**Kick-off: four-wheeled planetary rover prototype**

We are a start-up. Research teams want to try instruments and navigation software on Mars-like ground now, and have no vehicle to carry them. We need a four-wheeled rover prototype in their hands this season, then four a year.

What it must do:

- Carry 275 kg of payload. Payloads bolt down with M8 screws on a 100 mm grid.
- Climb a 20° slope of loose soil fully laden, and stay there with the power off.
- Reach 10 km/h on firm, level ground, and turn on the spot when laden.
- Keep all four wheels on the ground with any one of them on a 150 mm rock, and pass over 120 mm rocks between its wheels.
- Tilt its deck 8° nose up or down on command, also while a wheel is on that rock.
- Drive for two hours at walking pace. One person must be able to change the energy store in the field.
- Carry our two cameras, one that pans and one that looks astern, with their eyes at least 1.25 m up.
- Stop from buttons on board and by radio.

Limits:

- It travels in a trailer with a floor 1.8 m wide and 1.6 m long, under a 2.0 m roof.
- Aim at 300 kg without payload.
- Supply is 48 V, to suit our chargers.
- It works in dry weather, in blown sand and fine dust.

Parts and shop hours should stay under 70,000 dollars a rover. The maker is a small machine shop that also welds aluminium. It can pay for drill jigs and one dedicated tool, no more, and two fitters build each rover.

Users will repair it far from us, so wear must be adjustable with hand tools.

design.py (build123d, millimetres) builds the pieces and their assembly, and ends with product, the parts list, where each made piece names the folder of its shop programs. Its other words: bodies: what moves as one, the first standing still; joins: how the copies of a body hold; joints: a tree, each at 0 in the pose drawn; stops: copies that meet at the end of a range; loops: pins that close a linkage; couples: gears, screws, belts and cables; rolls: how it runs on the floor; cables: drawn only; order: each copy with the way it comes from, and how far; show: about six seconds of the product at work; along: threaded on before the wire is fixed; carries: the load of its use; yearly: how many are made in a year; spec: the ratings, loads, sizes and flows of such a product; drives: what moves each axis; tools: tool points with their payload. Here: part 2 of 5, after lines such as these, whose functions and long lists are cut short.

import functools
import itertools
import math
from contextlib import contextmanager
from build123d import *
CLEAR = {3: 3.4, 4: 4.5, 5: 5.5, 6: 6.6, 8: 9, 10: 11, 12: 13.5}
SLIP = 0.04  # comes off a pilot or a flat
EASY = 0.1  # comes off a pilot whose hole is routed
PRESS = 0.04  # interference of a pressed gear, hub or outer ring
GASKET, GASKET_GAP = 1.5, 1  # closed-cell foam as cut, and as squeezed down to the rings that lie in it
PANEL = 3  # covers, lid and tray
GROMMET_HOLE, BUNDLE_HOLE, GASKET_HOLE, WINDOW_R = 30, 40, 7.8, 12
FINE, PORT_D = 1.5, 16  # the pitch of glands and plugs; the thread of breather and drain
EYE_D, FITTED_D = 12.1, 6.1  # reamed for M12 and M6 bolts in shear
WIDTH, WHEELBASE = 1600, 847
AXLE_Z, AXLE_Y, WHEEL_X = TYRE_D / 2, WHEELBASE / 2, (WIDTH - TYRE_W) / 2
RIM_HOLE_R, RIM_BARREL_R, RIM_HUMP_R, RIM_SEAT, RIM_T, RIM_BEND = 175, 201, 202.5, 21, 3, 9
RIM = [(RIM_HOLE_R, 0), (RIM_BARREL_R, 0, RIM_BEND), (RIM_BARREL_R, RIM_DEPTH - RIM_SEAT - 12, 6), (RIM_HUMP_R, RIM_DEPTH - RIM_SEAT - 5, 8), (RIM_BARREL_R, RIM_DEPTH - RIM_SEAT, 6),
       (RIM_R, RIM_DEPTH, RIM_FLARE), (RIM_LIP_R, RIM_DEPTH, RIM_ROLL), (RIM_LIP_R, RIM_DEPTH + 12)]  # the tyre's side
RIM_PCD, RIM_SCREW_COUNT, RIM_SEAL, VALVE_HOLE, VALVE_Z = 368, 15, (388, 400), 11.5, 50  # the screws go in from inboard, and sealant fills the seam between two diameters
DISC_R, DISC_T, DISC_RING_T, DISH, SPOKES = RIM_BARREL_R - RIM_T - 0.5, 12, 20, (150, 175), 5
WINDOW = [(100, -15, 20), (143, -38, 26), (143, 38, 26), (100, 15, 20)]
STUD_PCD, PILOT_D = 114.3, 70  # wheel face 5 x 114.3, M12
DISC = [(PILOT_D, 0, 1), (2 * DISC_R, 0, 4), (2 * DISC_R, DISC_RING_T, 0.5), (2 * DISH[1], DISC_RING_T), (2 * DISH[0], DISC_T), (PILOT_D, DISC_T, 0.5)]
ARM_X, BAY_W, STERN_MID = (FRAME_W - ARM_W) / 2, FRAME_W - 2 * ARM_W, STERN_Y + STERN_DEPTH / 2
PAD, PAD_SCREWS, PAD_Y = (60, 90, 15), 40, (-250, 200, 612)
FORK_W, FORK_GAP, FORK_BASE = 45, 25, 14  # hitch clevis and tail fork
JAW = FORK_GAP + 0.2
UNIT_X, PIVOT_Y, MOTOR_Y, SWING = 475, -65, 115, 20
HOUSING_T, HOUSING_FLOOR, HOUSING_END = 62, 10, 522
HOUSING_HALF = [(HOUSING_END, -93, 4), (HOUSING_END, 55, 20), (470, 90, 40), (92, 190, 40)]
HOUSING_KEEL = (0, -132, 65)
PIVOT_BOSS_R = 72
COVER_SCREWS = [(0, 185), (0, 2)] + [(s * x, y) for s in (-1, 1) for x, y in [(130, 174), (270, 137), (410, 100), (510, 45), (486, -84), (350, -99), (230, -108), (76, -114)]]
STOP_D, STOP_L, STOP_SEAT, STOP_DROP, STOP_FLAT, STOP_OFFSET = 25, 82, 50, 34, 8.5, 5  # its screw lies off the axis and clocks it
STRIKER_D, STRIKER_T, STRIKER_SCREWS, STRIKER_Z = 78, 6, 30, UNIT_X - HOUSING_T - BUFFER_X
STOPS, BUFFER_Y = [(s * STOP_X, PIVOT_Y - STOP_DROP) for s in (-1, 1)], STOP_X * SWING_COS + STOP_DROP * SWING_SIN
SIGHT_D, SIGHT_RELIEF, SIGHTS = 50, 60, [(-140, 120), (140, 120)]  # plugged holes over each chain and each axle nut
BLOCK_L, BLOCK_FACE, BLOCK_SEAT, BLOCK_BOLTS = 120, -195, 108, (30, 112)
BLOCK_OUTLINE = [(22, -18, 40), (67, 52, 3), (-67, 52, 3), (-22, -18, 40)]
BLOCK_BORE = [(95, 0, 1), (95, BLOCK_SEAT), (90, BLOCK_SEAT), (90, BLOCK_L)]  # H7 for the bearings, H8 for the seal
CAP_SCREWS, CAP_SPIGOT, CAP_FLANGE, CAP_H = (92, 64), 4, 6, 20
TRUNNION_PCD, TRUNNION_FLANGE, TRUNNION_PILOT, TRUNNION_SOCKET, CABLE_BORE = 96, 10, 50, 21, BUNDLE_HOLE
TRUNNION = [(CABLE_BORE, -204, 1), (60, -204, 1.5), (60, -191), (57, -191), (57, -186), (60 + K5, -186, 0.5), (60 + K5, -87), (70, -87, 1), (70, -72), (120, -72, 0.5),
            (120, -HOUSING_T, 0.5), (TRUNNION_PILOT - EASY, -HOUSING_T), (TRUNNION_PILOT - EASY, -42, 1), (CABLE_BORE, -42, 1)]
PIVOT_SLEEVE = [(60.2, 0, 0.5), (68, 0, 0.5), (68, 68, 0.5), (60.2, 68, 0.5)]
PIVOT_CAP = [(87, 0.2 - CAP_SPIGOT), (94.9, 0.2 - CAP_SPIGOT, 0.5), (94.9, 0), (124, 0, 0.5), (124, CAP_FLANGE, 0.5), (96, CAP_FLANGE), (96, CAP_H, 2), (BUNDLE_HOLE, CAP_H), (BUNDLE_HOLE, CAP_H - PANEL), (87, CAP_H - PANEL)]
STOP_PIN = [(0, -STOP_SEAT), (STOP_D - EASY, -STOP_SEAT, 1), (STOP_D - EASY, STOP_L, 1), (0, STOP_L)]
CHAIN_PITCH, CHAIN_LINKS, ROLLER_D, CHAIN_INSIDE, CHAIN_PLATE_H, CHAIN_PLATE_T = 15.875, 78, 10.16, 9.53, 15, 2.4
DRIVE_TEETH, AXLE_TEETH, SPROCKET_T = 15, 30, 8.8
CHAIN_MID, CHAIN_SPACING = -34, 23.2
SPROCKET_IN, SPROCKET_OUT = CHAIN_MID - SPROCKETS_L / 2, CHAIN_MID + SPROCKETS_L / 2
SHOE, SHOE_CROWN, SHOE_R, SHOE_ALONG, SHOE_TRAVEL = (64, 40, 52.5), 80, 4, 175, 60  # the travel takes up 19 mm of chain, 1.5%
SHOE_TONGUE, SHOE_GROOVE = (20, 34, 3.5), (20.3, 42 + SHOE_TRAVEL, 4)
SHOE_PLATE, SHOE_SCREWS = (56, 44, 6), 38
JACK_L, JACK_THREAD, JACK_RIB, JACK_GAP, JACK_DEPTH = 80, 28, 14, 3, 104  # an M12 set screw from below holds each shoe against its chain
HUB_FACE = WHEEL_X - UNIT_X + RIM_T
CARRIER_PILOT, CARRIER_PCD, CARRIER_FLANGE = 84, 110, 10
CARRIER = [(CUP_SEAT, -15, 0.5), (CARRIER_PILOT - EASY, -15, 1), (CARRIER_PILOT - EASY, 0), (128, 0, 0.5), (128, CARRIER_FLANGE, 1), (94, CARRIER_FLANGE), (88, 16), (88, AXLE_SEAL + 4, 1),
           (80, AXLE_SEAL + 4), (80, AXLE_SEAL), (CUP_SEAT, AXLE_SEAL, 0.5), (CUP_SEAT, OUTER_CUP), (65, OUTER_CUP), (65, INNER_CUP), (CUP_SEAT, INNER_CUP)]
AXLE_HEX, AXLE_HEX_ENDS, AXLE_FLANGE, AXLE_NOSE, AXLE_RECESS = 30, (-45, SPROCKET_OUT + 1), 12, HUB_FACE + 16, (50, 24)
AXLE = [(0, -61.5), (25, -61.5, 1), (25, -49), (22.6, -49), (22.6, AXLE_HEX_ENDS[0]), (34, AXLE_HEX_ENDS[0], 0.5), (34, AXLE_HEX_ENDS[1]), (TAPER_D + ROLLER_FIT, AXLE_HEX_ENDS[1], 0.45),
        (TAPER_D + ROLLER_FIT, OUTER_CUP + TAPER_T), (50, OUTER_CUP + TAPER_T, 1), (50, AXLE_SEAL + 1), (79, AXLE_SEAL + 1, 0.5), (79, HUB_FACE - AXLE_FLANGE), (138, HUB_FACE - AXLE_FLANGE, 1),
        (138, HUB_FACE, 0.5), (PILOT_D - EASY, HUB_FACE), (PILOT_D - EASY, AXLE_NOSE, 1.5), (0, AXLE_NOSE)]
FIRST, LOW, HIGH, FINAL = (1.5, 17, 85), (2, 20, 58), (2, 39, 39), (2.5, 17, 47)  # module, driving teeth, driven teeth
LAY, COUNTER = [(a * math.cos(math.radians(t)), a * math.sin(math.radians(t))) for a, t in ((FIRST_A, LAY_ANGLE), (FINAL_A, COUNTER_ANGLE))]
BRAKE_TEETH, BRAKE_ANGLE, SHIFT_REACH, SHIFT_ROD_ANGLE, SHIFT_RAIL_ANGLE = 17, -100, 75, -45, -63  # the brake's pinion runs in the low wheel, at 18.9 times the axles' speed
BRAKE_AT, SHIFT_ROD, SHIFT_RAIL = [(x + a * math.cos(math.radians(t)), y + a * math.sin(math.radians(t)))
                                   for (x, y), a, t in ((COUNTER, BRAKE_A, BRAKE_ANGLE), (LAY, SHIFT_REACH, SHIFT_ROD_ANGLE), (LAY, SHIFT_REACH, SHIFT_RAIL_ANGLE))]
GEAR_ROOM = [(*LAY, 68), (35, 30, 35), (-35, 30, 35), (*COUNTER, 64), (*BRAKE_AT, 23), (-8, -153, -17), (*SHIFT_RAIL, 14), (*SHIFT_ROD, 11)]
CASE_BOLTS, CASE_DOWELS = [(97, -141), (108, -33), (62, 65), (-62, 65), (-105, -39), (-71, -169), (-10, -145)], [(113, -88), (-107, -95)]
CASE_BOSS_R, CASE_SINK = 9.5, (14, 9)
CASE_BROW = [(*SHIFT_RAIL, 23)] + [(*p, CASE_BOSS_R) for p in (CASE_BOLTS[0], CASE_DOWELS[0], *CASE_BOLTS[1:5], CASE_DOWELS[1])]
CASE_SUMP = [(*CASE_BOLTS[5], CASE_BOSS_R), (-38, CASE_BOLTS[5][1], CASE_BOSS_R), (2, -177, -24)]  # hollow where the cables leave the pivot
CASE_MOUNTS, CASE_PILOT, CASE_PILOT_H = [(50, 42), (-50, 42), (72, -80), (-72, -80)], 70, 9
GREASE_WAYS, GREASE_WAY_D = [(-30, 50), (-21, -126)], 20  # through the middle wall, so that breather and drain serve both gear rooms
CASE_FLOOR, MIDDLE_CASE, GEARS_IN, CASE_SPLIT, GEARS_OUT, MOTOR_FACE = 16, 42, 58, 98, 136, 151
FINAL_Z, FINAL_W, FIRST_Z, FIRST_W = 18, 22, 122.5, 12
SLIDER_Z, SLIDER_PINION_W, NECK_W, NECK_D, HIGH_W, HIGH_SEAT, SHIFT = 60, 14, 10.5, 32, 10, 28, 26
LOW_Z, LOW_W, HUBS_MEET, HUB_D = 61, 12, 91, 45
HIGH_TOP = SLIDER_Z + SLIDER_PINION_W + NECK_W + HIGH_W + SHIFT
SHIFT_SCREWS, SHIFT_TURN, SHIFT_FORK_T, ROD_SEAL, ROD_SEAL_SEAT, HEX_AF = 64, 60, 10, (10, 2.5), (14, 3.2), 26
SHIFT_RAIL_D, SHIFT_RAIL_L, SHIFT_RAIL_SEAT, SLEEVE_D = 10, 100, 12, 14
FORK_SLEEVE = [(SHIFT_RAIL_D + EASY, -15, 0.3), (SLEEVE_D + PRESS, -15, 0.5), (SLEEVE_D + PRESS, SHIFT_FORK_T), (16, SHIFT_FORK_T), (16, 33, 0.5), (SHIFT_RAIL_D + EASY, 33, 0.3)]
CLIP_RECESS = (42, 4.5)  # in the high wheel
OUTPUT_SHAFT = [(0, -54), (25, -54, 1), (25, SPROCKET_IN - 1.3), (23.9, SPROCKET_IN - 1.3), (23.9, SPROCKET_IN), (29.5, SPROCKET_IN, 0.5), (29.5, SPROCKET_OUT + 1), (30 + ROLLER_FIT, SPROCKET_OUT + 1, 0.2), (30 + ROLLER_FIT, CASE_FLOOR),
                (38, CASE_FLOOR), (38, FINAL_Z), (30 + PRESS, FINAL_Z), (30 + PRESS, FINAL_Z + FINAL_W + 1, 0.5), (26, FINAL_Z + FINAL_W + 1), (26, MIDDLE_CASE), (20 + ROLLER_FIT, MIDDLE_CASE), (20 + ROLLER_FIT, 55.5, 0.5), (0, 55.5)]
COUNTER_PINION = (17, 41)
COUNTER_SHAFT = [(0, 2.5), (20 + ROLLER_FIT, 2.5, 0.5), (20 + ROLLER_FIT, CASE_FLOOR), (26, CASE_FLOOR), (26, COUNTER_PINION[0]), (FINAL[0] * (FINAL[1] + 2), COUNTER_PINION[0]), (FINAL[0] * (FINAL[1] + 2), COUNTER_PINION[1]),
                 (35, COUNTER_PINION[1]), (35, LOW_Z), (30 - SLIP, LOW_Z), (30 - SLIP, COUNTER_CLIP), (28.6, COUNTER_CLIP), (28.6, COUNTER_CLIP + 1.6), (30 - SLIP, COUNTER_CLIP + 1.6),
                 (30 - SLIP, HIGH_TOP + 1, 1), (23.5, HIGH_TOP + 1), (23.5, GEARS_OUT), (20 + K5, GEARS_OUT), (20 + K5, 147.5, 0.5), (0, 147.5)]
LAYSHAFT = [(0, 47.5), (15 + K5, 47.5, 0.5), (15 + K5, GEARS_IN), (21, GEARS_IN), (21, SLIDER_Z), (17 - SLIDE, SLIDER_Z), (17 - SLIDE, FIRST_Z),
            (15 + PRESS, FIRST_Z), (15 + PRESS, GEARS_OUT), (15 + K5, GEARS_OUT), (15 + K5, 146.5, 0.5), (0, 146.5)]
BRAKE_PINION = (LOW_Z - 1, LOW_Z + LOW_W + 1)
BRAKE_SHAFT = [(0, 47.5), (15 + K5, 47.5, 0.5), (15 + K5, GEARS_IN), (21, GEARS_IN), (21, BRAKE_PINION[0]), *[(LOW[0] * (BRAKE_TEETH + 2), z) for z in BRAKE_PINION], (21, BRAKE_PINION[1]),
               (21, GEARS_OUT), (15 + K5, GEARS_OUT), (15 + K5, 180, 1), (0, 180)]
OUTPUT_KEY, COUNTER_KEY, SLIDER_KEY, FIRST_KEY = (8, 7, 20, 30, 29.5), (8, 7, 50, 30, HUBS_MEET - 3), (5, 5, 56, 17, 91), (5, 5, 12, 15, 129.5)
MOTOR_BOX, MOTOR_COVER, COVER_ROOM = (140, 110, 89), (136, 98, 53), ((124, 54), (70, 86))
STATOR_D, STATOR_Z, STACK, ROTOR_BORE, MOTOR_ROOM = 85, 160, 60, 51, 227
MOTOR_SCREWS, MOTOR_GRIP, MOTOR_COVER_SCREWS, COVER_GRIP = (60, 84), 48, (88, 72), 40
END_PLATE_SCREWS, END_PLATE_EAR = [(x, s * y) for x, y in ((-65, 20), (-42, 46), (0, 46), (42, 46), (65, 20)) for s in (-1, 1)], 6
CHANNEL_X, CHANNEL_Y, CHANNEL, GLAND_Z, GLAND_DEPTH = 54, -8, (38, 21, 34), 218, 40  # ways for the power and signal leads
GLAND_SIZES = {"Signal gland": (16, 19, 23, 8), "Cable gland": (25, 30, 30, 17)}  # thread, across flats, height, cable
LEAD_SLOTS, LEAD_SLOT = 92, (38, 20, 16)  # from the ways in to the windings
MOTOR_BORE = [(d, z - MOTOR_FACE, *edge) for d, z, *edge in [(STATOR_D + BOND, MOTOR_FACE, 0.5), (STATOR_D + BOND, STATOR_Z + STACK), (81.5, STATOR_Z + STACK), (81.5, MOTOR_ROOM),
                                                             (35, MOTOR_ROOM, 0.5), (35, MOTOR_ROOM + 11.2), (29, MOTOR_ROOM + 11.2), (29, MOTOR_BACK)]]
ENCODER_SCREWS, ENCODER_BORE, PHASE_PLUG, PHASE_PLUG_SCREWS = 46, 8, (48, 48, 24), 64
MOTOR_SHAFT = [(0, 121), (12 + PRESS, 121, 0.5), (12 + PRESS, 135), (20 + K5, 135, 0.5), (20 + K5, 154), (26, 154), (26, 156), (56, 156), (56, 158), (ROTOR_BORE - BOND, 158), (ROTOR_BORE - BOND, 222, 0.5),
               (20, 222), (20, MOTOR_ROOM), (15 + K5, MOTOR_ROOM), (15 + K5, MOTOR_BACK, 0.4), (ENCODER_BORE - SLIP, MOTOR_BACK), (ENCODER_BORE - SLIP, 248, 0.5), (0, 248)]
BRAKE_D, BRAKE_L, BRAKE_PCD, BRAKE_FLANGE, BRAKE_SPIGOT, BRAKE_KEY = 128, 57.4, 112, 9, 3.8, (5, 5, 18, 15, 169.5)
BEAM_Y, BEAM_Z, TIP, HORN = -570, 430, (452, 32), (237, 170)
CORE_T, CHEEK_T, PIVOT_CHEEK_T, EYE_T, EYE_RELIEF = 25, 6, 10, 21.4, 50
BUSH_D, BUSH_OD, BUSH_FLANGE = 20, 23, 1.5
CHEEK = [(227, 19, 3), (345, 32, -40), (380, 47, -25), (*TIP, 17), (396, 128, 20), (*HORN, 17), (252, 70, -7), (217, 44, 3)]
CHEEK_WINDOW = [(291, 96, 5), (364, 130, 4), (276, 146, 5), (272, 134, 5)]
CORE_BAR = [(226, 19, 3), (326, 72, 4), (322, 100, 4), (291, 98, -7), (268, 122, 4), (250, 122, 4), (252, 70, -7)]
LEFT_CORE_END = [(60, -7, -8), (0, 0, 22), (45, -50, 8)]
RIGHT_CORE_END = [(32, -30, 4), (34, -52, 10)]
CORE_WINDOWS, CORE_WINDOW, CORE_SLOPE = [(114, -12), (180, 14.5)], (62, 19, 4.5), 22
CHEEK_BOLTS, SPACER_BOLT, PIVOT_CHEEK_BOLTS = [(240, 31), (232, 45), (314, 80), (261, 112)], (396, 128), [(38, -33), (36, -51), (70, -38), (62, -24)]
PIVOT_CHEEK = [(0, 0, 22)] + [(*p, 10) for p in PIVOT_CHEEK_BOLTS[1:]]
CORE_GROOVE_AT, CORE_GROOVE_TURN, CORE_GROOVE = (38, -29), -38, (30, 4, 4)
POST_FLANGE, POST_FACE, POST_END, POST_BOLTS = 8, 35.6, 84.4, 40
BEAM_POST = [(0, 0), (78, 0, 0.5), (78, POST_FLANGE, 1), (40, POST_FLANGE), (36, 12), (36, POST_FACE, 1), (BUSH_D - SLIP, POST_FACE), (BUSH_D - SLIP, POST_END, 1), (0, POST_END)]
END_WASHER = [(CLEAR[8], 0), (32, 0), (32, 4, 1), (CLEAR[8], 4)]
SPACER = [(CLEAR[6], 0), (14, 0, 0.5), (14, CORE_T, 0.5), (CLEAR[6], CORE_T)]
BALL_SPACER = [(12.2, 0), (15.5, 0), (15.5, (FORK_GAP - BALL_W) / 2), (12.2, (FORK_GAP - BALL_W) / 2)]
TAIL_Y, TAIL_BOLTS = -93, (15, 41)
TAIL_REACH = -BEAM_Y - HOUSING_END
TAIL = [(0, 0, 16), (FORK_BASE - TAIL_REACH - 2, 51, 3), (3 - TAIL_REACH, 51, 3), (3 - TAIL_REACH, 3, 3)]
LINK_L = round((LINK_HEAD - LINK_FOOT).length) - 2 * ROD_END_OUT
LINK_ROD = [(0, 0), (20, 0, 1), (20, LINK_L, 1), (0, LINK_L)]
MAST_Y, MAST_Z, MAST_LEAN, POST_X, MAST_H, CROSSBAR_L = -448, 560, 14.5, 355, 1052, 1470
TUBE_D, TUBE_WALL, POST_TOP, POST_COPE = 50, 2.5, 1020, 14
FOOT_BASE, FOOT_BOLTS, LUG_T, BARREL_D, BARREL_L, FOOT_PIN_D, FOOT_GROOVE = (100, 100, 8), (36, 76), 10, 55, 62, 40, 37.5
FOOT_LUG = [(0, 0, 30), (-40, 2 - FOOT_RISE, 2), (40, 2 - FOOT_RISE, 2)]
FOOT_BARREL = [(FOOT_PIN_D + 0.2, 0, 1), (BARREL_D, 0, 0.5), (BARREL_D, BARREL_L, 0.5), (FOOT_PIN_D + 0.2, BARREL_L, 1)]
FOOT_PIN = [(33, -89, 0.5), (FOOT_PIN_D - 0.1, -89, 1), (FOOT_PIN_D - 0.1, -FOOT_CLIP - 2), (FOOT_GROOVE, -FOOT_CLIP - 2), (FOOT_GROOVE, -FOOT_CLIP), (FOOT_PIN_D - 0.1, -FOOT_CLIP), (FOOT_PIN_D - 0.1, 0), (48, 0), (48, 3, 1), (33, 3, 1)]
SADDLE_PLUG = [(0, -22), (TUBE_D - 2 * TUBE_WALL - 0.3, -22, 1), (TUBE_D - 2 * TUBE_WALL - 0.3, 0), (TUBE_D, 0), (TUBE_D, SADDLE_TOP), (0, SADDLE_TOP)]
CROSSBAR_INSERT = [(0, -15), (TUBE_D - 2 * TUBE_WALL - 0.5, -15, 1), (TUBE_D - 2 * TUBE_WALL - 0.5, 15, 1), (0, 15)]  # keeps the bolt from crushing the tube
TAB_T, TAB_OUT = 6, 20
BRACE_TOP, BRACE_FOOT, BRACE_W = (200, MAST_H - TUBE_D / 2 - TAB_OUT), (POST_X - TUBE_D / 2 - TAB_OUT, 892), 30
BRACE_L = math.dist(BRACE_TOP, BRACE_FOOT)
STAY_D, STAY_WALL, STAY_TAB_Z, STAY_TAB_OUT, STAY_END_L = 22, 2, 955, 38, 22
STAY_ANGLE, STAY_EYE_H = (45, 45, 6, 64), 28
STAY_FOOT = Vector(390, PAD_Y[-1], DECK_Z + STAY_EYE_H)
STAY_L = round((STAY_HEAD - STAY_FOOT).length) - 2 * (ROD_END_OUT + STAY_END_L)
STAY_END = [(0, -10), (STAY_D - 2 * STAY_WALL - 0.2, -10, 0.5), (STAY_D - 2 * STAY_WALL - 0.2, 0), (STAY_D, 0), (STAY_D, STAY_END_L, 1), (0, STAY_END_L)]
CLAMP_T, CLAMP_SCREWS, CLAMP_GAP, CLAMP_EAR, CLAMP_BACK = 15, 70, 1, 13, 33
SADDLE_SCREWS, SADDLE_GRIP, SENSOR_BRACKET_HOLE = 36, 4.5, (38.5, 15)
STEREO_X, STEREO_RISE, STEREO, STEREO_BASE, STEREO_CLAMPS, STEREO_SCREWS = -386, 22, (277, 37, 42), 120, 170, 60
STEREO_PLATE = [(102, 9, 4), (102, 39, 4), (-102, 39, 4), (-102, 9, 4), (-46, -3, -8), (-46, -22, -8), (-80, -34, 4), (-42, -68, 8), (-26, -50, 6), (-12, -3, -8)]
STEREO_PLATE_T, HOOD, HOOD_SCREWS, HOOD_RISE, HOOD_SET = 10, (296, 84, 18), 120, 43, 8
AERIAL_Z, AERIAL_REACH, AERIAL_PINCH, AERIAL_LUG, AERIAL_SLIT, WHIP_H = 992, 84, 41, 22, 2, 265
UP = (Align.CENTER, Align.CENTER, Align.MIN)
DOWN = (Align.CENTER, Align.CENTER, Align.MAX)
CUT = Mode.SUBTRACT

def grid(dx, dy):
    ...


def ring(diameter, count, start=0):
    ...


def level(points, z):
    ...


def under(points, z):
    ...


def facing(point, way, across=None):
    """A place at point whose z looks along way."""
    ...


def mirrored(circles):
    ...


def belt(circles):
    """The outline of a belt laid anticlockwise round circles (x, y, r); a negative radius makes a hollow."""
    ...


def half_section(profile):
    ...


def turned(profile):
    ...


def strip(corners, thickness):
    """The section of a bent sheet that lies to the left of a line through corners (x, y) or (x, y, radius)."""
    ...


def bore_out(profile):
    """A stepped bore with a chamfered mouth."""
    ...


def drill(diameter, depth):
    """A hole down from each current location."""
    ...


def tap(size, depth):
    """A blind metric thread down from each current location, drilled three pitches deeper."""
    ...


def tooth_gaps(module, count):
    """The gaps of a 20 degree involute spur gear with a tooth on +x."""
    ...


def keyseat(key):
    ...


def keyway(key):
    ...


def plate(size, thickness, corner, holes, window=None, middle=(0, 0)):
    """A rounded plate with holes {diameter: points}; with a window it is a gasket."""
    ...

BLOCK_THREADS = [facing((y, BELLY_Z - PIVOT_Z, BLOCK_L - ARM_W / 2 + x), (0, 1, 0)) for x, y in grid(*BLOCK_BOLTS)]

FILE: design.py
def make_pivot_block():
    with BuildPart() as block:
        extrude(belt(BLOCK_OUTLINE), BLOCK_L)
        bore_out(BLOCK_BORE)
        with Locations(*under(grid(*CAP_SCREWS), 0)):
            tap(5, 12)
        with Locations(*BLOCK_THREADS):
            tap(10, 21)
    return block.part


def make_pivot_cap():
    with BuildPart() as cap:
        revolve(half_section(PIVOT_CAP), Axis.Z)
        with Locations(*level(grid(*CAP_SCREWS), CAP_FLANGE)):
            drill(CLEAR[5], CAP_FLANGE)
    return cap.part


def make_pivot_sleeve():
    return turned(PIVOT_SLEEVE)


def make_trunnion():
    with BuildPart() as trunnion:
        revolve(half_section(TRUNNION), Axis.Z)
        with Locations(*under(ring(TRUNNION_PCD, 6), -HOUSING_T - TRUNNION_FLANGE)):
            drill(CLEAR[10], TRUNNION_FLANGE)
            countersink(10)
    return trunnion.part


def countersink(size):
    """For the head of an ISO 10642 screw."""
    Cone(0, 1.12 * size, 1.12 * size, align=DOWN, mode=CUT)


STRIKER = facing((0, STOP_FLAT, STRIKER_Z), (0, 1, 0))
STRIKER_THREADS, STOP_THREAD = [STRIKER * p for p in level(grid(0, STRIKER_SCREWS), 0)], under([(0, -STOP_OFFSET)], -STOP_SEAT)[0]


def make_stop_pin():
    with BuildPart() as pin:
        revolve(half_section(STOP_PIN), Axis.Z)
        with Locations(STRIKER):
            Cylinder(STRIKER_D / 2 + 0.5, STOP_D, align=UP, mode=CUT)
        with Locations(*STRIKER_THREADS):
            tap(6, 10)
        with Locations(STOP_THREAD):
            tap(8, 16)
    return pin.part


def make_striker():
    """It meets the whole face of a buffer."""
    with BuildPart() as striker:
        Cylinder(STRIKER_D / 2, STRIKER_T, align=UP)
        with Locations(*level(grid(0, STRIKER_SCREWS), STRIKER_T)):
            drill(CLEAR[6], STRIKER_T)
            countersink(6)
    return striker.part


# ---------------------------------------------------------------- drive unit
def housing_outline():
    corners = [HOUSING_KEEL] + HOUSING_HALF + mirrored(HOUSING_HALF)
    with BuildSketch() as sketch:
        Polygon(*[c[:2] for c in corners], align=None)
        for x, y, radius in corners:
            fillet(sketch.vertices().sort_by_distance((x, y, 0))[0], radius)
    return sketch.sketch


def pitch_radius(count):
    return CHAIN_PITCH / 2 / math.sin(math.pi / count)


# A chain's own frame: the drive sprocket at the origin, the axle's on +x.
CHAIN_C, CHAIN_DIP = math.hypot(AXLE_Y, MOTOR_Y), math.degrees(math.atan2(MOTOR_Y, AXLE_Y))
CHAIN_SPLAY = math.degrees(math.asin((pitch_radius(AXLE_TEETH) - pitch_radius(DRIVE_TEETH)) / CHAIN_C))
SHOE_PLACE = Pos(0, MOTOR_Y) * Rot(0, 0, -CHAIN_DIP - CHAIN_SPLAY) * Pos(SHOE_ALONG, -pitch_radius(DRIVE_TEETH) - (CHAIN_PLATE_H + SHOE[1]) / 2)
SHOES = {e: Pos(0, 0, -HOUSING_FLOOR) * Rot(0, 90 - 90 * e, 0) * SHOE_PLACE * Rot(0, 90 + 90 * e, 0) for e in (-1, 1)}
SHOE_HEEL, JACK_TIP = facing((0, -SHOE[1] / 2, -CHAIN_MID - HOUSING_FLOOR), (0, -1, 0)), -SHOE[1] / 2 - SHOE_PLATE[2]
SHOE_THREADS = [SHOE_HEEL * p for p in level(grid(SHOE_SCREWS, 0), 0)]
JACKS = {e: shoe * Pos(0, 0, e * CHAIN_SPACING / 2) * SHOE_HEEL * Pos(0, 0, SHOE_PLATE[2]) for e, shoe in SHOES.items()}  # their tips, each under its chain
JACK_MOUTHS, JACK_THREADS = ([tip * Pos(0, 0, z) for tip in JACKS.values()] for z in (JACK_DEPTH, JACK_GAP + JACK_THREAD))
JACK_BOSS = (SHOE_PLACE * Pos(0, JACK_TIP - JACK_GAP - JACK_RIB)).position
CHAIN_ROOM_HALF = [(89, -68, 14), (JACK_BOSS.X, JACK_BOSS.Y, -JACK_RIB), (185, -86, 14), (AXLE_Y, 0, 87), (80, 146, 30)]
STOP_PLACES = [Pos(*at, -HOUSING_T) * Rot(0, 0, -e * SWING) * Rot(0, 180, 0) for e, at in zip((-1, 1), STOPS)]
STOP_SCREWS = [place * STOP_THREAD * Pos(0, 0, HOUSING_T - STOP_SEAT) for place in STOP_PLACES]
TAIL_THREADS = [facing((s * HOUSING_END, TAIL_Y + y, -HOUSING_T / 2), (s, 0, 0)) for s in (-1, 1) for y in TAIL_BOLTS]


def chain_room(boss=PIVOT_BOSS_R):
    return belt([(0, PIVOT_Y, -boss)] + CHAIN_ROOM_HALF + mirrored(CHAIN_ROOM_HALF))


def shoe_grooves():
    with BuildSketch(*[Plane(shoe * Pos(0, SHOE_TRAVEL / 2)) for shoe in SHOES.values()]) as sketch:
        RectangleRounded(*SHOE_GROOVE[:2], 7)
    return sketch.sketch


def make_beam_housing():
    with BuildPart() as housing:
        extrude(housing_outline(), -HOUSING_T)
        extrude(Pos(0, 0, -HOUSING_T) * chain_room(), HOUSING_T - HOUSING_FLOOR, mode=CUT)
        with Locations(*grid(WHEELBASE, 0)):
            drill(CARRIER_PILOT, HOUSING_FLOOR)
            with Locations(*ring(CARRIER_PCD, 6)):
                drill(8, HOUSING_FLOOR)  # M8
        extrude(shoe_grooves(), SHOE_GROOVE[2], dir=(0, 0, 1), mode=CUT)
        with Locations(*JACK_MOUTHS):
            drill(CLEAR[12], JACK_DEPTH - JACK_GAP - JACK_THREAD)
            drill(12, JACK_DEPTH)  # M12
        with Locations(*JACK_THREADS):
            Cone(0, CLEAR[12] / 2, 0.3 * CLEAR[12], align=DOWN, mode=CUT)  # the drill's point leads the screw in
        with Locations(*under(SIGHTS, -HOUSING_FLOOR)):
            drill(SIGHT_RELIEF, HOUSING_FLOOR - PANEL)
            drill(SIGHT_D, HOUSING_FLOOR)
        with Locations((0, MOTOR_Y)):
            drill(CASE_PILOT, HOUSING_FLOOR)
            with Locations(*under(CASE_MOUNTS, -HOUSING_FLOOR)):
                drill(CLEAR[8], HOUSING_FLOOR)
                countersink(8)
        with Locations(*under([(0, PIVOT_Y)], -HOUSING_T)):
            drill(TRUNNION_PILOT, TRUNNION_SOCKET)
            drill(CABLE_BORE, HOUSING_T)
            with Locations(*ring(TRUNNION_PCD, 6)):
                tap(10, 23)
        with Locations(*under(COVER_SCREWS, -HOUSING_T)):
            tap(5, 14)
        with Locations(*under(STOPS, -HOUSING_T)):
            drill(STOP_D, STOP_SEAT)
        with Locations(*STOP_SCREWS):
            drill(CLEAR[8], HOUSING_T)
        with Locations(*TAIL_THREADS):
            tap(8, 18)  # at both ends, so that one housing serves either side
    return housing.part


def cover_sketch():
    with BuildSketch() as sketch:
        add(housing_outline())
        with Locations((0, PIVOT_Y)):
            Circle(60.5, mode=CUT)
        with Locations(*COVER_SCREWS):
            Circle(CLEAR[5] / 2, mode=CUT)
        with Locations(*STOPS):
            Circle((STOP_D + 1) / 2, mode=CUT)
    return sketch.sketch


def make_chain_cover():
    with BuildPart() as cover:
        extrude(cover_sketch(), PANEL)
        with Locations(*level(grid(WHEELBASE, 0), PANEL)):
            drill(SIGHT_D, PANEL)
    return cover.part


COVER_RINGS = [p for p in COVER_SCREWS if p[0]]


def make_chain_gasket():
    with BuildPart() as gasket:
        extrude(cover_sketch(), GASKET)
        extrude(chain_room(PIVOT_BOSS_R + 2), GASKET, mode=CUT)
        with Locations(*level(COVER_RINGS, GASKET)):
            drill(GASKET_HOLE, GASKET)
    return gasket.part


def shoe_outline():
    with BuildSketch() as sketch:
        with Locations((0, -SHOE[1] / 2)):
            Rectangle(SHOE[0], SHOE_CROWN, align=(Align.CENTER, Align.MIN))
        with Locations((0, SHOE[1] / 2 - SHOE_CROWN)):
            Circle(SHOE_CROWN, mode=Mode.INTERSECT)
        fillet(sketch.vertices(), SHOE_R)
    return sketch.sketch


def make_chain_shoe():
    """It stands on the housing's floor, z = 0, with its tongue in the groove; the cover keeps it there."""
    with BuildPart() as shoe:
        extrude(shoe_outline(), SHOE[2])
        with BuildSketch():
            RectangleRounded(*SHOE_TONGUE[:2], SHOE_R)
        extrude(amount=-SHOE_TONGUE[2])
        with Locations(*SHOE_THREADS):
            tap(5, 13)
    return shoe.part


def make_shoe_plate():
    return plate(SHOE_PLATE[:2], SHOE_PLATE[2], 8, {CLEAR[5]: grid(SHOE_SCREWS, 0)})


def make_bearing_carrier():
    with BuildPart() as carrier:
        revolve(half_section(CARRIER), Axis.Z)
        with Locations(*level(ring(CARRIER_PCD, 6), CARRIER_FLANGE)):
            drill(CLEAR[8], CARRIER_FLANGE)
    return carrier.part


def flats(across, start, end):
    """The hexagon that a sprocket slides onto."""
    with BuildSketch(Plane.XY.offset(start), mode=Mode.PRIVATE) as sketch:
        Circle(across)
        RegularPolygon(across / 2 - SLIP, 6, major_radius=False, mode=CUT)
    extrude(sketch.sketch, end - start, mode=CUT)


def make_axle():
    with BuildPart() as axle:
        revolve(half_section(AXLE), Axis.Z)
        flats(AXLE_HEX, *AXLE_HEX_ENDS)
        with Locations(*level(ring(STUD_PCD, SPOKES), HUB_FACE)):
            drill(12, AXLE_FLANGE)  # M12
        with Locations((0, 0, AXLE_NOSE)):
            drill(*AXLE_RECESS)
    return axle.part


def make_tail_fork():
    """Origin: the rod end's ball; x astern."""
    with BuildPart() as fork:
        extrude(belt(TAIL), FORK_W / 2, both=True)
        Box(2 * (TAIL_REACH - FORK_BASE), 120, JAW, mode=CUT)
        with Locations((0, 0, FORK_W / 2)):
            drill(EYE_D, FORK_W)
        with Locations(*[facing((FORK_BASE - TAIL_REACH, y, 0), (1, 0, 0)) for y in TAIL_BOLTS]):
            drill(CLEAR[8], FORK_BASE)
    return fork.part


# ---------------------------------------------------------------- gearbox
BRAKE_SCREWS = ring(BRAKE_PCD, 3, 30)
BRAKE_FEET, SHIFT_FEET = ([(at[0] + x, at[1] + y) for x, y in points] for at, points in ((BRAKE_AT, BRAKE_SCREWS), (SHIFT_ROD, ring(SHIFT_SCREWS, 2, SHIFT_TURN))))
DRAIN, BREATHER = (facing((x, CASE_BOLTS[k][1] + e * CASE_BOSS_R, (CASE_FLOOR + MIDDLE_CASE) / 2), (0, e, 0)) for x, k, e in ((BRAKE_AT[0], 5, -1), (-30, 2, 1)))
PORT_DEPTH = 15


def case_outline():
    """Round the bolts and dowels."""
    return belt(CASE_BROW + CASE_SUMP)


def brake_wall():
    """The motor case's outer wall, which reaches out to carry the brake."""
    return belt(CASE_BROW + [(*BRAKE_AT, BRAKE_D / 2), (30, -180, -22)])


def seat(diameter, depth, relief):
    """A blind H7 bearing seat down from each current location, relieved under the inner ring."""
    drill(diameter, depth)
    drill(diameter - 6, depth + relief)
    lead_in(diameter)


def lead_in(diameter):
    Cone(diameter / 2, diameter / 2 + 0.5, 0.5, align=DOWN, mode=CUT)


def make_final_case():
    with BuildPart() as case:
        extrude(case_outline(), MIDDLE_CASE)
        extrude(Pos(0, 0, CASE_FLOOR) * belt(GEAR_ROOM), MIDDLE_CASE, mode=CUT)
        Cylinder((CASE_PILOT - EASY) / 2, CASE_PILOT_H, align=DOWN)
        chamfer(case.edges().group_by(Axis.Z)[0], 0.5)
        with Locations((0, 0, CASE_FLOOR)):
            drill(62, 16)  # NJ206, H7
            lead_in(62)
            drill(47, CASE_FLOOR + CASE_PILOT_H)  # seal 30 x 47 x 7
        with Locations((*COUNTER, CASE_FLOOR)):
            seat(47, 14, 0.5)  # NJ204
        with Locations(*level(CASE_MOUNTS, CASE_FLOOR)):
            drill(8, CASE_FLOOR)  # M8
        with Locations(*level(CASE_BOLTS, MIDDLE_CASE)):
            tap(8, 24)
        with Locations(DRAIN, BREATHER):
            drill(PORT_D, PORT_DEPTH)  # M16 x 1.5
        with Locations(*level(CASE_DOWELS, MIDDLE_CASE)):
            dowel_hole()
    return case.part


def dowel_hole():
    drill(8, 11)
    drill(7.8, 13)


def make_middle_case():
    with BuildPart() as case:
        extrude(Pos(0, 0, MIDDLE_CASE) * case_outline(), CASE_SPLIT - MIDDLE_CASE)
        extrude(Pos(0, 0, GEARS_IN) * belt(GEAR_ROOM), CASE_SPLIT, mode=CUT)
        with Locations(*under([(0, 0)], MIDDLE_CASE)):
            seat(47, 14.2, 3)  # NJ204
        with Locations(*level([LAY, BRAKE_AT], GEARS_IN)):
            seat(35, 11, 1)  # 6202
        with Locations((*SHIFT_RAIL, GEARS_IN)):
            drill(SHIFT_RAIL_D, SHIFT_RAIL_SEAT)
            drill(SHIFT_RAIL_D - 0.2, CASE_FLOOR)
        with Locations((*COUNTER, GEARS_IN)):
            drill(38, CASE_FLOOR)
        with Locations(*level(GREASE_WAYS, GEARS_IN)):
            drill(GREASE_WAY_D, GEARS_IN - MIDDLE_CASE)
        with Locations(*level(CASE_BOLTS, CASE_SPLIT)):
            drill(CLEAR[8], CASE_SPLIT)
        with Locations(*level(CASE_DOWELS, CASE_SPLIT)):
            drill(8, CASE_SPLIT)
    return case.part


def make_motor_case():
    wall = MOTOR_FACE - GEARS_OUT
    with BuildPart() as case:
        extrude(Pos(0, 0, CASE_SPLIT) * case_outline(), GEARS_OUT - CASE_SPLIT)
        extrude(Pos(0, 0, GEARS_OUT) * brake_wall(), wall)
        extrude(belt(GEAR_ROOM), GEARS_OUT, mode=CUT)
        with Locations((0, 0, MOTOR_FACE + 3)):
            Cylinder((STATOR_D - SLIP) / 2, 3, align=DOWN)  # pilot for the motor housing
            chamfer(case.edges().group_by(Axis.Z)[-1], 0.5)
            seat(42, 12, 1)  # 6004
        for diameter, at in ((32, (0, 0)), (35, BRAKE_AT)):  # seal 20 x 32 x 5; 6202 and the brake's spigot
            with Locations(*under([at], GEARS_OUT)):
                drill(diameter, wall)
                lead_in(diameter)
        with Locations(*under([COUNTER], GEARS_OUT)):
            seat(42, 12.2, 0.6)  # 6004
        with Locations(*under([LAY], GEARS_OUT)):
            seat(35, 11.2, 0.8)  # 6202
        with Locations(*under([SHIFT_RAIL], GEARS_OUT)):
            drill(SHIFT_RAIL_D + EASY, SHIFT_RAIL_SEAT - 1)
        with Locations(*level(CASE_BOLTS, MOTOR_FACE)):
            drill(CLEAR[8], MOTOR_FACE)
            drill(*CASE_SINK)
        with Locations(*level(grid(*MOTOR_SCREWS) + BRAKE_FEET, MOTOR_FACE)):
            tap(6, wall + 2)
        with Locations(*level(SHIFT_FEET, MOTOR_FACE)):
            tap(5, 10)
        with Locations((*SHIFT_ROD, MOTOR_FACE)):
            drill(10.5, wall)
            drill(*ROD_SEAL_SEAT)
        with Locations(*under(CASE_DOWELS, CASE_SPLIT)):
            dowel_hole()
    return case.part


def keyed_shaft(profile, *keys):
    with BuildPart() as shaft:
        revolve(half_section(profile), Axis.Z)
        for key in keys:
            extrude(keyseat(key), key[1], mode=CUT)
    return shaft.part


def make_output_shaft():
    with BuildPart() as shaft:
        add(keyed_shaft(OUTPUT_SHAFT, OUTPUT_KEY))
        flats(HEX_AF, SPROCKET_IN, SPROCKET_OUT)
    return shaft.part


def make_countershaft():
    with BuildPart() as shaft:
        add(keyed_shaft(COUNTER_SHAFT, COUNTER_KEY))
        extrude(Pos(0, 0, COUNTER_PINION[0]) * tooth_gaps(*FINAL[:2]), COUNTER_PINION[1] - COUNTER_PINION[0], dir=(0, 0, 1), mode=CUT)
    return shaft.part


def make_layshaft():
    return keyed_shaft(LAYSHAFT, SLIDER_KEY, FIRST_KEY)


def make_brake_shaft():
    with BuildPart() as shaft:
        add(keyed_shaft(BRAKE_SHAFT, BRAKE_KEY))
        extrude(Pos(0, 0, BRAKE_PINION[0]) * tooth_gaps(LOW[0], BRAKE_TEETH), BRAKE_PINION[1] - BRAKE_PINION[0], dir=(0, 0, 1), mode=CUT)
    return shaft.part


def make_motor_shaft():
    return turned(MOTOR_SHAFT)


GEARS = {  # module, teeth, face width, bore, hub, key
    "Motor pinion": (*FIRST[:2], 14, 12, [], None),
    "First wheel": (FIRST[0], FIRST[2], FIRST_W, 15, [(19.5, GEARS_OUT - FIRST_Z)], FIRST_KEY),  # the keyway runs out through its collar
    "Sliding pinion": (*LOW[:2], SLIDER_PINION_W, 17, [(NECK_D, SLIDER_PINION_W + NECK_W), (HIGH_SEAT + PRESS, FIRST_Z - SHIFT - SLIDER_Z)], SLIDER_KEY),
    "Sliding gear": (*HIGH[:2], HIGH_W, HIGH_SEAT, [], None),
    "Low wheel": (LOW[0], LOW[2], LOW_W, 30, [(HUB_D, HUBS_MEET - LOW_Z)], COUNTER_KEY),
    "High wheel": (HIGH[0], HIGH[2], HIGH_W, 30, [(HUB_D, HIGH_TOP - HUBS_MEET)], COUNTER_KEY),
    "Final wheel": (FINAL[0], FINAL[2], FINAL_W, 30, [], OUTPUT_KEY),
}
POINTED = {"Sliding pinion": -1, "Sliding gear": 1, "Low wheel": 1, "High wheel": 1}  # the end at which the teeth slide into mesh
WEB_HOLES = {"First wheel": (25, ring(74, 6, 30)), "Low wheel": (20, ring(76, 6, 30)), "Final wheel": (22, ring(70, 6, 30))}
RECESSES = {"High wheel": CLIP_RECESS}


def gear_blank(module, count, width, bore, hub, recess=None, edge=0.5):
    """Teeth from z = 0 to width, then the hub's steps (diameter, end)."""
    mouth = [(bore, recess[1], edge), recess, (recess[0], 0, 0.5)] if recess else [(bore, 0, edge)]
    profile, z = mouth + [(module * (count + 2), 0), (module * (count + 2), width)], width
    for diameter, end in hub:
        profile, z = profile + [(diameter, z), (diameter, end)], end
    return profile + [(bore, z, edge)]


def pointing(module, count):
    """The 90 degree groove along each gap that leaves the teeth's ends as roofs: its depth, and the radii between which it runs."""
    tip = module * (count + 2) / 2
    return round(math.pi * tip / count + 0.05, 1), tip - 2 * module, tip + 2 * module


def point_groove(module, count):
    depth, inner, outer = pointing(module, count)
    with BuildPart() as groove:
        with BuildSketch(Plane.YZ.offset(inner)):
            Polygon((0, -depth), (depth + 0.2, 0.2), (-depth - 0.2, 0.2), align=None)
        extrude(amount=outer - inner)
        with BuildSketch(Plane.YZ.offset(inner)):
            Polygon((0, -depth), (depth + 0.2, 0.2), (0, 0.2), align=None)
        revolve(axis=Axis((inner, 0, 0), (0, 0, 1)), revolution_arc=180)
    return groove.part


def gear(name):
    module, count, width, bore, hub, key = GEARS[name]
    with BuildPart() as part:
        revolve(half_section(gear_blank(module, count, width, bore, hub, RECESSES.get(name))), Axis.Z)
        extrude(tooth_gaps(module, count), width, dir=(0, 0, 1), mode=CUT)
        if name in POINTED:
            groove = point_groove(module, count)
            with Locations(Pos(0, 0, width) if POINTED[name] > 0 else Rot(180, 0, 0)), PolarLocations(0, count, 180 / count):
                add(groove, mode=CUT)
        if name in WEB_HOLES:
            with Locations(*level(WEB_HOLES[name][1], width)):
                drill(WEB_HOLES[name][0], width)
        if key:
            keyway(key)
    return part.part


def make_motor_pinion():
    return gear("Motor pinion")


def make_first_wheel():
    return gear("First wheel")


def make_sliding_pinion():
    return gear("Sliding pinion")


def make_sliding_gear():
    return gear("Sliding gear")


def make_low_wheel():
    return gear("Low wheel")


def make_high_wheel():
    return gear("High wheel")


def make_final_wheel():
    return gear("Final wheel")


FORK_ROD, FORK_RAIL = [(x - LAY[0], y - LAY[1]) for x, y in (SHIFT_ROD, SHIFT_RAIL)]


def make_shift_fork():
    """A closed eye, captive between the two sliding gears."""
    with BuildPart() as fork:
        extrude(belt([(0, 0, 26), (*FORK_RAIL, 12), (*FORK_ROD, 8)]), SHIFT_FORK_T)
        with Locations((0, 0, SHIFT_FORK_T)):
            drill(NECK_D + 1, SHIFT_FORK_T)
            with Locations(FORK_ROD):
                drill(8, SHIFT_FORK_T)  # M8
            with Locations(FORK_RAIL):
                drill(SLEEVE_D, SHIFT_FORK_T)
    return fork.part


def make_fork_sleeve():
    """It guides the fork on the rail, so that the actuator's rod only pushes and pulls."""
    return turned(FORK_SLEEVE)

GLANDS = {name: facing((x, -MOTOR_BOX[1] / 2, GLAND_Z - MOTOR_FACE), (0, -1, 0)) for name, x in zip(GLAND_SIZES, (-CHANNEL_X, CHANNEL_X))}
CHANNELS, BACK_THREADS = [(x, CHANNEL_Y) for x in (-CHANNEL_X, CHANNEL_X)], grid(ENCODER_SCREWS, 0) + grid(0, PHASE_PLUG_SCREWS)


def make_motor_housing():
    wide, high, long = MOTOR_BOX
    with BuildPart() as housing:
        with BuildSketch():
            RectangleRounded(wide, high, 3)
        extrude(amount=long)
        bore_out(MOTOR_BORE)  # stator and 6202
        with Locations((0, 0, long)):
            with Locations(*grid(*MOTOR_SCREWS)):
                drill(CLEAR[6], long)
                drill(11, long - MOTOR_GRIP)
            with Locations(*grid(*MOTOR_COVER_SCREWS)):
                tap(5, 12)
            with Locations(*BACK_THREADS):
                tap(3, 7.5)
        with BuildSketch(Plane.XY.offset(long)):
            with Locations(*CHANNELS):
                SlotOverall(*CHANNEL[:2], rotation=90)
        extrude(amount=-CHANNEL[2], mode=CUT)
        with BuildSketch(Plane.XY.offset(long)):
            with Locations(*grid(LEAD_SLOTS, 0)):
                SlotOverall(*LEAD_SLOT[:2])
        extrude(amount=-LEAD_SLOT[2], mode=CUT)
        for name, (size, *_, lead) in GLAND_SIZES.items():
            with Locations(GLANDS[name]):
                drill(size, 11)  # M16 and M25 x 1.5
                drill(size - FINE, 14)
                drill(lead + 2, GLAND_DEPTH)
    return housing.part


def cover_outline():
    with BuildSketch() as sketch:
        Rectangle(*MOTOR_COVER[:2])
        chamfer(sketch.vertices(), 10)
    return sketch.sketch


def cover_room():
    with BuildSketch() as sketch:
        for size in COVER_ROOM:
            RectangleRounded(*size, 11)
    return sketch.sketch


def make_motor_cover():
    long = MOTOR_COVER[2]
    with BuildPart() as cover:
        extrude(cover_outline(), long)
        extrude(cover_room(), long, mode=CUT)
        with Locations(*level(grid(*MOTOR_COVER_SCREWS), long)):
            drill(CLEAR[5], long)
            drill(10, long - COVER_GRIP)
        with Locations(*level(END_PLATE_SCREWS, long)):
            tap(3, 7)
    return cover.part


def make_motor_end_plate():
    with BuildPart() as part:
        with BuildSketch():
            add(cover_outline())
            with Locations(*END_PLATE_SCREWS):
                Circle(END_PLATE_EAR)
                Circle(CLEAR[3] / 2, mode=CUT)
        extrude(amount=PANEL)
    return part.part


# ---------------------------------------------------------------- wheels: two rim halves go into the tyre, and are screwed to the back of the centre
RIM_SCREWS, RIM_DOWELS = ring(RIM_PCD, RIM_SCREW_COUNT), ring(RIM_PCD, 2, 90 / RIM_SCREW_COUNT)
VALVE = Rot(0, 0, 180 / SPOKES) * facing((RIM_BARREL_R, 0, VALVE_Z), (1, 0, 0))


def make_rim_half():
    """z = 0 lies on the other half."""
    with BuildPart() as rim:
        revolve(strip(RIM, RIM_T), Axis.Z)
        for diameter, points in ((CLEAR[6], RIM_SCREWS), (8 + EASY, RIM_DOWELS)):
            with Locations(*level(points, RIM_T)):
                drill(diameter, RIM_T)
    return rim.part


def make_outer_rim_half():
    with BuildPart() as rim:
        add(make_rim_half())
        with Locations(VALVE):
            drill(VALVE_HOLE, 2 * RIM_T)
    return rim.part


def make_rim_seal():
    """A bead of sealant, laid on the outer half's bend; the inner half squeezes it into the valley, where it cures on both."""
    inside, outside = RIM_SEAL
    with BuildPart() as seal:
        with BuildSketch(Plane.XZ):
            with Locations((inside / 2, 0)):
                Rectangle((outside - inside) / 2, 2 * RIM_BEND, align=(Align.MIN, Align.CENTER))
            with Locations(*[(RIM_BARREL_R - RIM_BEND, s * RIM_BEND) for s in (-1, 1)]):
                Circle(RIM_BEND, mode=CUT)
        revolve(axis=Axis.Z)
    return seal.part


def wheel_windows():
    with BuildSketch() as sketch:
        with PolarLocations(0, SPOKES, 180 / SPOKES):
            add(belt(WINDOW))
    return sketch.sketch


def make_wheel_centre():
    with BuildPart() as centre:
        revolve(half_section(DISC), Axis.Z)
        extrude(wheel_windows(), DISC_RING_T, dir=(0, 0, 1), mode=CUT)
        with Locations(*under(ring(STUD_PCD, SPOKES), 0)):
            drill(13, DISC_T)
        with Locations(*under(RIM_SCREWS, 0)):
            tap(6, 12)
        with Locations(*under(RIM_DOWELS, 0)):
            drill(8, 13)
    return centre.part


# ---------------------------------------------------------------- stern linkage
def core_sketch(end):
    with BuildSketch() as sketch:
        add(belt(CORE_BAR + end))
        with Locations(*CORE_WINDOWS):
            RectangleRounded(*CORE_WINDOW, rotation=CORE_SLOPE, mode=CUT)
        with Locations(*CHEEK_BOLTS):
            Circle(CLEAR[6] / 2, mode=CUT)
    return sketch.sketch


def core_groove():
    with BuildSketch(Plane.XY.offset(-CORE_T / 2)) as sketch:
        with Locations(CORE_GROOVE_AT):
            SlotOverall(*CORE_GROOVE[:2], rotation=CORE_GROOVE_TURN)
    return sketch.sketch


def make_left_arm_core():
    with BuildPart() as core:
        extrude(core_sketch(LEFT_CORE_END), CORE_T / 2, both=True)
        with Locations((0, 0, CORE_T / 2), *under([(0, 0)], -CORE_T / 2)):
            drill(2 * EYE_RELIEF, (CORE_T - EYE_T) / 2)  # room for the bushes' flanges and the other arm's cheeks
            drill(BUSH_OD, CORE_T)
        extrude(core_groove(), CORE_GROOVE[2], mode=CUT)
    return core.part


def make_right_arm_core():
    with BuildPart() as core:
        extrude(core_sketch(RIGHT_CORE_END), CORE_T / 2, both=True)
        with Locations(*level(PIVOT_CHEEK_BOLTS, CORE_T / 2)):
            drill(FITTED_D, CORE_T)
    return core.part


def make_arm_cheek():
    with BuildPart() as cheek:
        with BuildSketch():
            add(belt(CHEEK))
            add(belt(CHEEK_WINDOW), mode=CUT)
            with Locations(*CHEEK_BOLTS, SPACER_BOLT):
                Circle(CLEAR[6] / 2, mode=CUT)
            with Locations(TIP, HORN):
                Circle(EYE_D / 2, mode=CUT)
        extrude(amount=CHEEK_T)
    return cheek.part


def make_pivot_cheek():
    with BuildPart() as cheek:
        with BuildSketch():
            add(belt(PIVOT_CHEEK))
            Circle(BUSH_OD / 2, mode=CUT)
            with Locations(*PIVOT_CHEEK_BOLTS):
                Circle(FITTED_D / 2, mode=CUT)
        extrude(amount=PIVOT_CHEEK_T)
    return cheek.part


def make_beam_post():
    with BuildPart() as post:
        revolve(half_section(BEAM_POST), Axis.Z)
        with Locations(*level(grid(POST_BOLTS, POST_BOLTS), 8)):
            drill(CLEAR[8], 8)
        with Locations((0, 0, POST_END)):
            tap(8, 19)
    return post.part


def make_end_washer():
    return turned(END_WASHER)


def make_spacer():
    return turned(SPACER)


def make_ball_spacer():
    return turned(BALL_SPACER)


def make_link_rod():
    with BuildPart() as rod:
        revolve(half_section(LINK_ROD), Axis.Z)
        with Locations((0, 0, LINK_L), Rot(180, 0, 0)):
            tap(12, 30)
    return rod.part


# ---------------------------------------------------------------- mast
def make_foot_base():
    return plate(FOOT_BASE[:2], FOOT_BASE[2], 6, {CLEAR[8]: grid(*FOOT_BOLTS)})


def make_foot_lug():
    with BuildPart() as lug:
        with BuildSketch():
            add(belt(FOOT_LUG))
            Circle((FOOT_PIN_D + 0.2) / 2, mode=CUT)
        extrude(amount=LUG_T)
    return lug.part


BARREL_SCREW, POST_VENT = facing((BARREL_D / 2, 0, BARREL_L / 2), (1, 0, 0)), facing((0, TUBE_D / 2, 50), (0, 1, 0))


def make_foot_barrel():
    with BuildPart() as barrel:
        revolve(half_section(FOOT_BARREL), Axis.Z)
        with Locations(BARREL_SCREW):
            drill(8, BARREL_D / 4)  # M8 set screw
    return barrel.part


def make_foot_pin():
    return turned(FOOT_PIN)


def make_mast_post():
    with BuildPart() as post:
        with BuildSketch(Plane.XY.offset(POST_COPE)):
            Circle(TUBE_D / 2)
            Circle(TUBE_D / 2 - TUBE_WALL, mode=CUT)
        extrude(amount=POST_TOP - POST_COPE)
        Cylinder(BARREL_D / 2, 2 * TUBE_D, rotation=(0, 90, 0), mode=CUT)  # coped to the barrel
        with Locations(POST_VENT):
            drill(4, 2 * TUBE_WALL)  # vent and drain
    return post.part


def make_saddle_plug():
    with BuildPart() as plug:
        revolve(half_section(SADDLE_PLUG), Axis.Z)
        with Locations((0, 0, MAST_H - POST_TOP)):
            Cylinder(TUBE_D / 2, 2 * TUBE_D, rotation=(0, 90, 0), mode=CUT)
            drill(10, 60)  # M10
    return plug.part


def make_crossbar():
    with BuildPart() as bar:
        with BuildSketch(Plane.YZ):
            Circle(TUBE_D / 2)
            Circle(TUBE_D / 2 - TUBE_WALL, mode=CUT)
        extrude(amount=CROSSBAR_L / 2, both=True)
        with Locations(*level(grid(2 * POST_X, 0), TUBE_D / 2)):
            drill(CLEAR[10], TUBE_D)
    return bar.part


INSERT_BOLT = facing((TUBE_D / 2, 0, 0), (1, 0, 0))


def make_crossbar_insert():
    with BuildPart() as insert:
        revolve(half_section(CROSSBAR_INSERT), Axis.Z)
        with Locations(INSERT_BOLT):
            drill(CLEAR[10], TUBE_D)
    return insert.part


def tab(out, width, hole):
    """x out from the tube that it is welded on."""
    with BuildPart() as part:
        with BuildSketch():
            Rectangle(out, width, align=(Align.MAX, Align.CENTER))
            Circle(width / 2)
            Circle(hole / 2, mode=CUT)
        extrude(amount=TAB_T / 2, both=True)
    return part.part


def make_stay_tab():
    return tab(STAY_TAB_OUT, 30, EYE_D)


def make_brace_tab():
    return tab(TAB_OUT, 24, CLEAR[6])


def make_corner_brace():
    with BuildPart() as brace:
        with BuildSketch():
            SlotCenterToCenter(BRACE_L, BRACE_W)
            with Locations(*grid(BRACE_L, 0)):
                Circle(CLEAR[6] / 2, mode=CUT)
            with GridLocations(42, 0, 3, 1):
                SlotOverall(34, 14, mode=CUT)
        extrude(amount=TAB_T)
    return brace.part


def make_stay_tube():
    with BuildPart() as tube:
        with BuildSketch():
            Circle(STAY_D / 2)
            Circle(STAY_D / 2 - STAY_WALL, mode=CUT)
        extrude(amount=STAY_L)
    return tube.part


def make_stay_end():
    with BuildPart() as end:
        revolve(half_section(STAY_END), Axis.Z)
        with Locations((0, 0, STAY_END_L)):
            drill(12, 2 * STAY_END_L)  # M12
    return end.part


STAY_BRACKET_X = STAY_FOOT.X - FORK_GAP / 2
STAY_BRACKET_HOLES, BRACKET_EYE = [(STAY_BRACKET_X - ARM_X, y) for _, y in grid(0, PAD_SCREWS)], facing((0, 0, STAY_EYE_H), (-1, 0, 0))


def angle_bracket(foot_holes, foot_hole, eye):
    """A stock angle along y; its heel is the origin."""
    wide, high, wall, long = STAY_ANGLE
    with BuildPart() as bracket:
        with BuildSketch(Plane.XZ):
            Polygon((0, 0), (wide, 0), (wide, wall), (wall, wall), (wall, high), (0, high), align=None)
        extrude(amount=long / 2, both=True)
        with Locations(*level(foot_holes, wall)):
            drill(foot_hole, wall)
        with Locations(BRACKET_EYE):
            drill(eye, wall)
    return bracket.part


def make_stay_bracket():
    return angle_bracket(STAY_BRACKET_HOLES, CLEAR[8], EYE_D)


def make_sensor_bracket():
    return angle_bracket([SENSOR_BRACKET_HOLE], CLEAR[6], CLEAR[6])


def make_clamp_saddle():
    with BuildPart() as saddle:
        with BuildSketch():
            with Locations((0, -(CLAMP_BACK + CLAMP_GAP) / 2)):
                RectangleRounded(CLAMP_SCREWS + 14, CLAMP_BACK - CLAMP_GAP, 2)
            Circle(TUBE_D / 2, mode=CUT)
        extrude(amount=CLAMP_T / 2, both=True)
        with Locations(*[facing((x, 0, 0), (0, 1, 0)) for x, _ in grid(CLAMP_SCREWS, 0)]):
            drill(6, CLAMP_BACK)  # M6
        with Locations(*[facing((x, 0, 0), (0, 1, 0)) for x, _ in grid(SADDLE_SCREWS, 0)]):
            drill(CLEAR[5], CLAMP_BACK)
            drill(9.5, CLAMP_BACK - SADDLE_GRIP)
    return saddle.part


def make_clamp_cap():
    with BuildPart() as cap:
        with BuildSketch() as sketch:
            Circle(TUBE_D / 2 + 5)
            RectangleRounded(CLAMP_SCREWS + 14, 2 * CLAMP_EAR, 1)
            blend(sketch, TUBE_D / 2 + 5, 3.5)
            Circle(TUBE_D / 2, mode=CUT)
            with Locations((0, CLAMP_GAP)):
                Rectangle(2 * TUBE_D, TUBE_D, align=(Align.CENTER, Align.MAX), mode=CUT)
        extrude(amount=CLAMP_T / 2, both=True)
        with Locations(*[facing((x, CLAMP_EAR, 0), (0, 1, 0)) for x, _ in grid(CLAMP_SCREWS, 0)]):
            drill(CLEAR[6], CLAMP_EAR)
    return cap.part


STEREO_SADDLES, STEREO_FEET = [(x, SADDLE_SCREWS / 2) for x, _ in grid(STEREO_CLAMPS, 0)], [(x, STEREO_RISE) for x, _ in grid(STEREO_SCREWS, 0)]
HOOD_FEET = [facing((x, HOOD_RISE, STEREO_PLATE_T / 2), (0, 1, 0)) for x, _ in grid(HOOD_SCREWS, 0)]


def make_stereo_plate():
    """The tongue below takes the strain of the camera's lead."""
    with BuildPart() as part:
        extrude(belt(STEREO_PLATE), STEREO_PLATE_T)
        with Locations(*level(STEREO_SADDLES, STEREO_PLATE_T)):
            drill(5, STEREO_PLATE_T)  # M5
        with Locations(*level(STEREO_FEET, STEREO_PLATE_T)):
            drill(CLEAR[5], STEREO_PLATE_T)
        with Locations(*HOOD_FEET):
            tap(4, 10)
    return part.part


def make_camera_hood():
    long, wide, high = HOOD
    with BuildPart() as hood:
        for z, inset_x, inset_y in ((0, 0, 0), (0.4 * high, 4, 2), (0.8 * high, 24, 10), (high, 64, 22)):
            with BuildSketch(Plane.XY.offset(z)):
                RectangleRounded(long - 2 * inset_x, wide - 2 * inset_y, 0.4 * (wide - 2 * inset_y))
        loft()
        with Locations(*[(x, HOOD_SET, high) for x, _ in grid(HOOD_SCREWS, 0)]):
            drill(CLEAR[4], high)
            drill(9, high - 4)
    return hood.part


AERIAL_BOLT = facing((AERIAL_LUG / 2, AERIAL_PINCH, CLAMP_T / 2), (1, 0, 0))


def blend(sketch, collar, radius):
    """Rounds the corners that lie on a collar."""
    fillet([v for v in sketch.vertices() if abs(math.hypot(v.X, v.Y) - collar) < 0.001 and abs(v.Y) > 1], radius)


def aerial_outline():
    with BuildSketch() as sketch:
        Circle(TUBE_D / 2 + 7)
        SlotCenterPoint((0, -AERIAL_REACH / 2), (0, 0), 28)
        with Locations((0, AERIAL_PINCH - 4)):
            RectangleRounded(AERIAL_LUG, 24, 2)
        blend(sketch, TUBE_D / 2 + 7, 5)
    return sketch.sketch


def make_aerial_bracket():
    """A slit collar on the post, with an arm astern."""
    with BuildPart() as bracket:
        with BuildSketch():
            add(aerial_outline())
            Circle(TUBE_D / 2, mode=CUT)
            Rectangle(AERIAL_SLIT, TUBE_D, align=(Align.CENTER, Align.MIN), mode=CUT)
            with Locations((0, -AERIAL_REACH)):
                Circle(CLEAR[10] / 2, mode=CUT)
        extrude(amount=CLAMP_T)
        with Locations(AERIAL_BOLT):
            drill(CLEAR[6], AERIAL_LUG)
    return bracket.part


# ---------------------------------------------------------------- standard parts
CAP_HEAD = {3: 5.5, 4: 7, 5: 8.5, 6: 10, 8: 13, 10: 16, 12: 18}
BUTTON_HEAD = {4: 7.6, 5: 9.5, 6: 10.5, 8: 14}
HEX_KEY = {3: 2.5, 4: 3, 5: 4, 6: 5, 8: 6, 10: 8, 12: 10}
SMALL_KEY = {4: 2.5, 5: 3, 6: 4, 8: 5, 10: 6}
NUTS = {"ISO10511 M4": (7, 3.2, 5), "ISO10511 M6": (10, 5.2, 7), "ISO10511 M8": (13, 6.8, 9.2), "ISO10511 M10": (16, 8.4, 11.4), "ISO10511 M12": (18, 10.8, 14.4),
        "ISO4035 M10": (16, 5, 0), "ISO4035 M12": (18, 6, 0)}  # across flats, height of the hexagon, height over the insert
WASHERS = {5: (5.3, 10, 1), 12: (13, 24, 2.5)}
BEARINGS = {"6004": (20, 42, 12), "6202": (15, 35, 11), "NJ204": (20, 47, 14), "NJ206": (30, 62, 16), "6012": (60, 95, 18)}


def hexagon(across, z):
    with BuildSketch(Plane.XY.offset(z)) as sketch:
        RegularPolygon(across / 2, 6, major_radius=False)
    return sketch.sketch


def make_screw(kind, d, length):
    """ISO 4762 cap, ISO 7380 button or ISO 10642 countersunk screw."""
    if kind == "Cap":
        head = [(d, 0), (CAP_HEAD[d], 0), (CAP_HEAD[d], d, 0.1 * d), (0, d)]
    elif kind == "Button":
        head = [(d, 0), *[(BUTTON_HEAD[d] * wide, d * high) for wide, high in ((1, 0), (1, 0.08), (0.9, 0.22), (0.7, 0.42), (0.6, 0.55), (0, 0.55))]]
    else:
        head = [(d, -0.62 * d), (2.24 * d, 0), (0, 0)]
    with BuildPart() as screw:
        revolve(half_section([(0, -length), (d, -length, 0.12 * d), *head]), Axis.Z)
        extrude(hexagon((HEX_KEY if kind == "Cap" else SMALL_KEY)[d], head[-1][1]), -d * (0.55 if kind == "Cap" else 0.35), mode=CUT)
    return screw.part
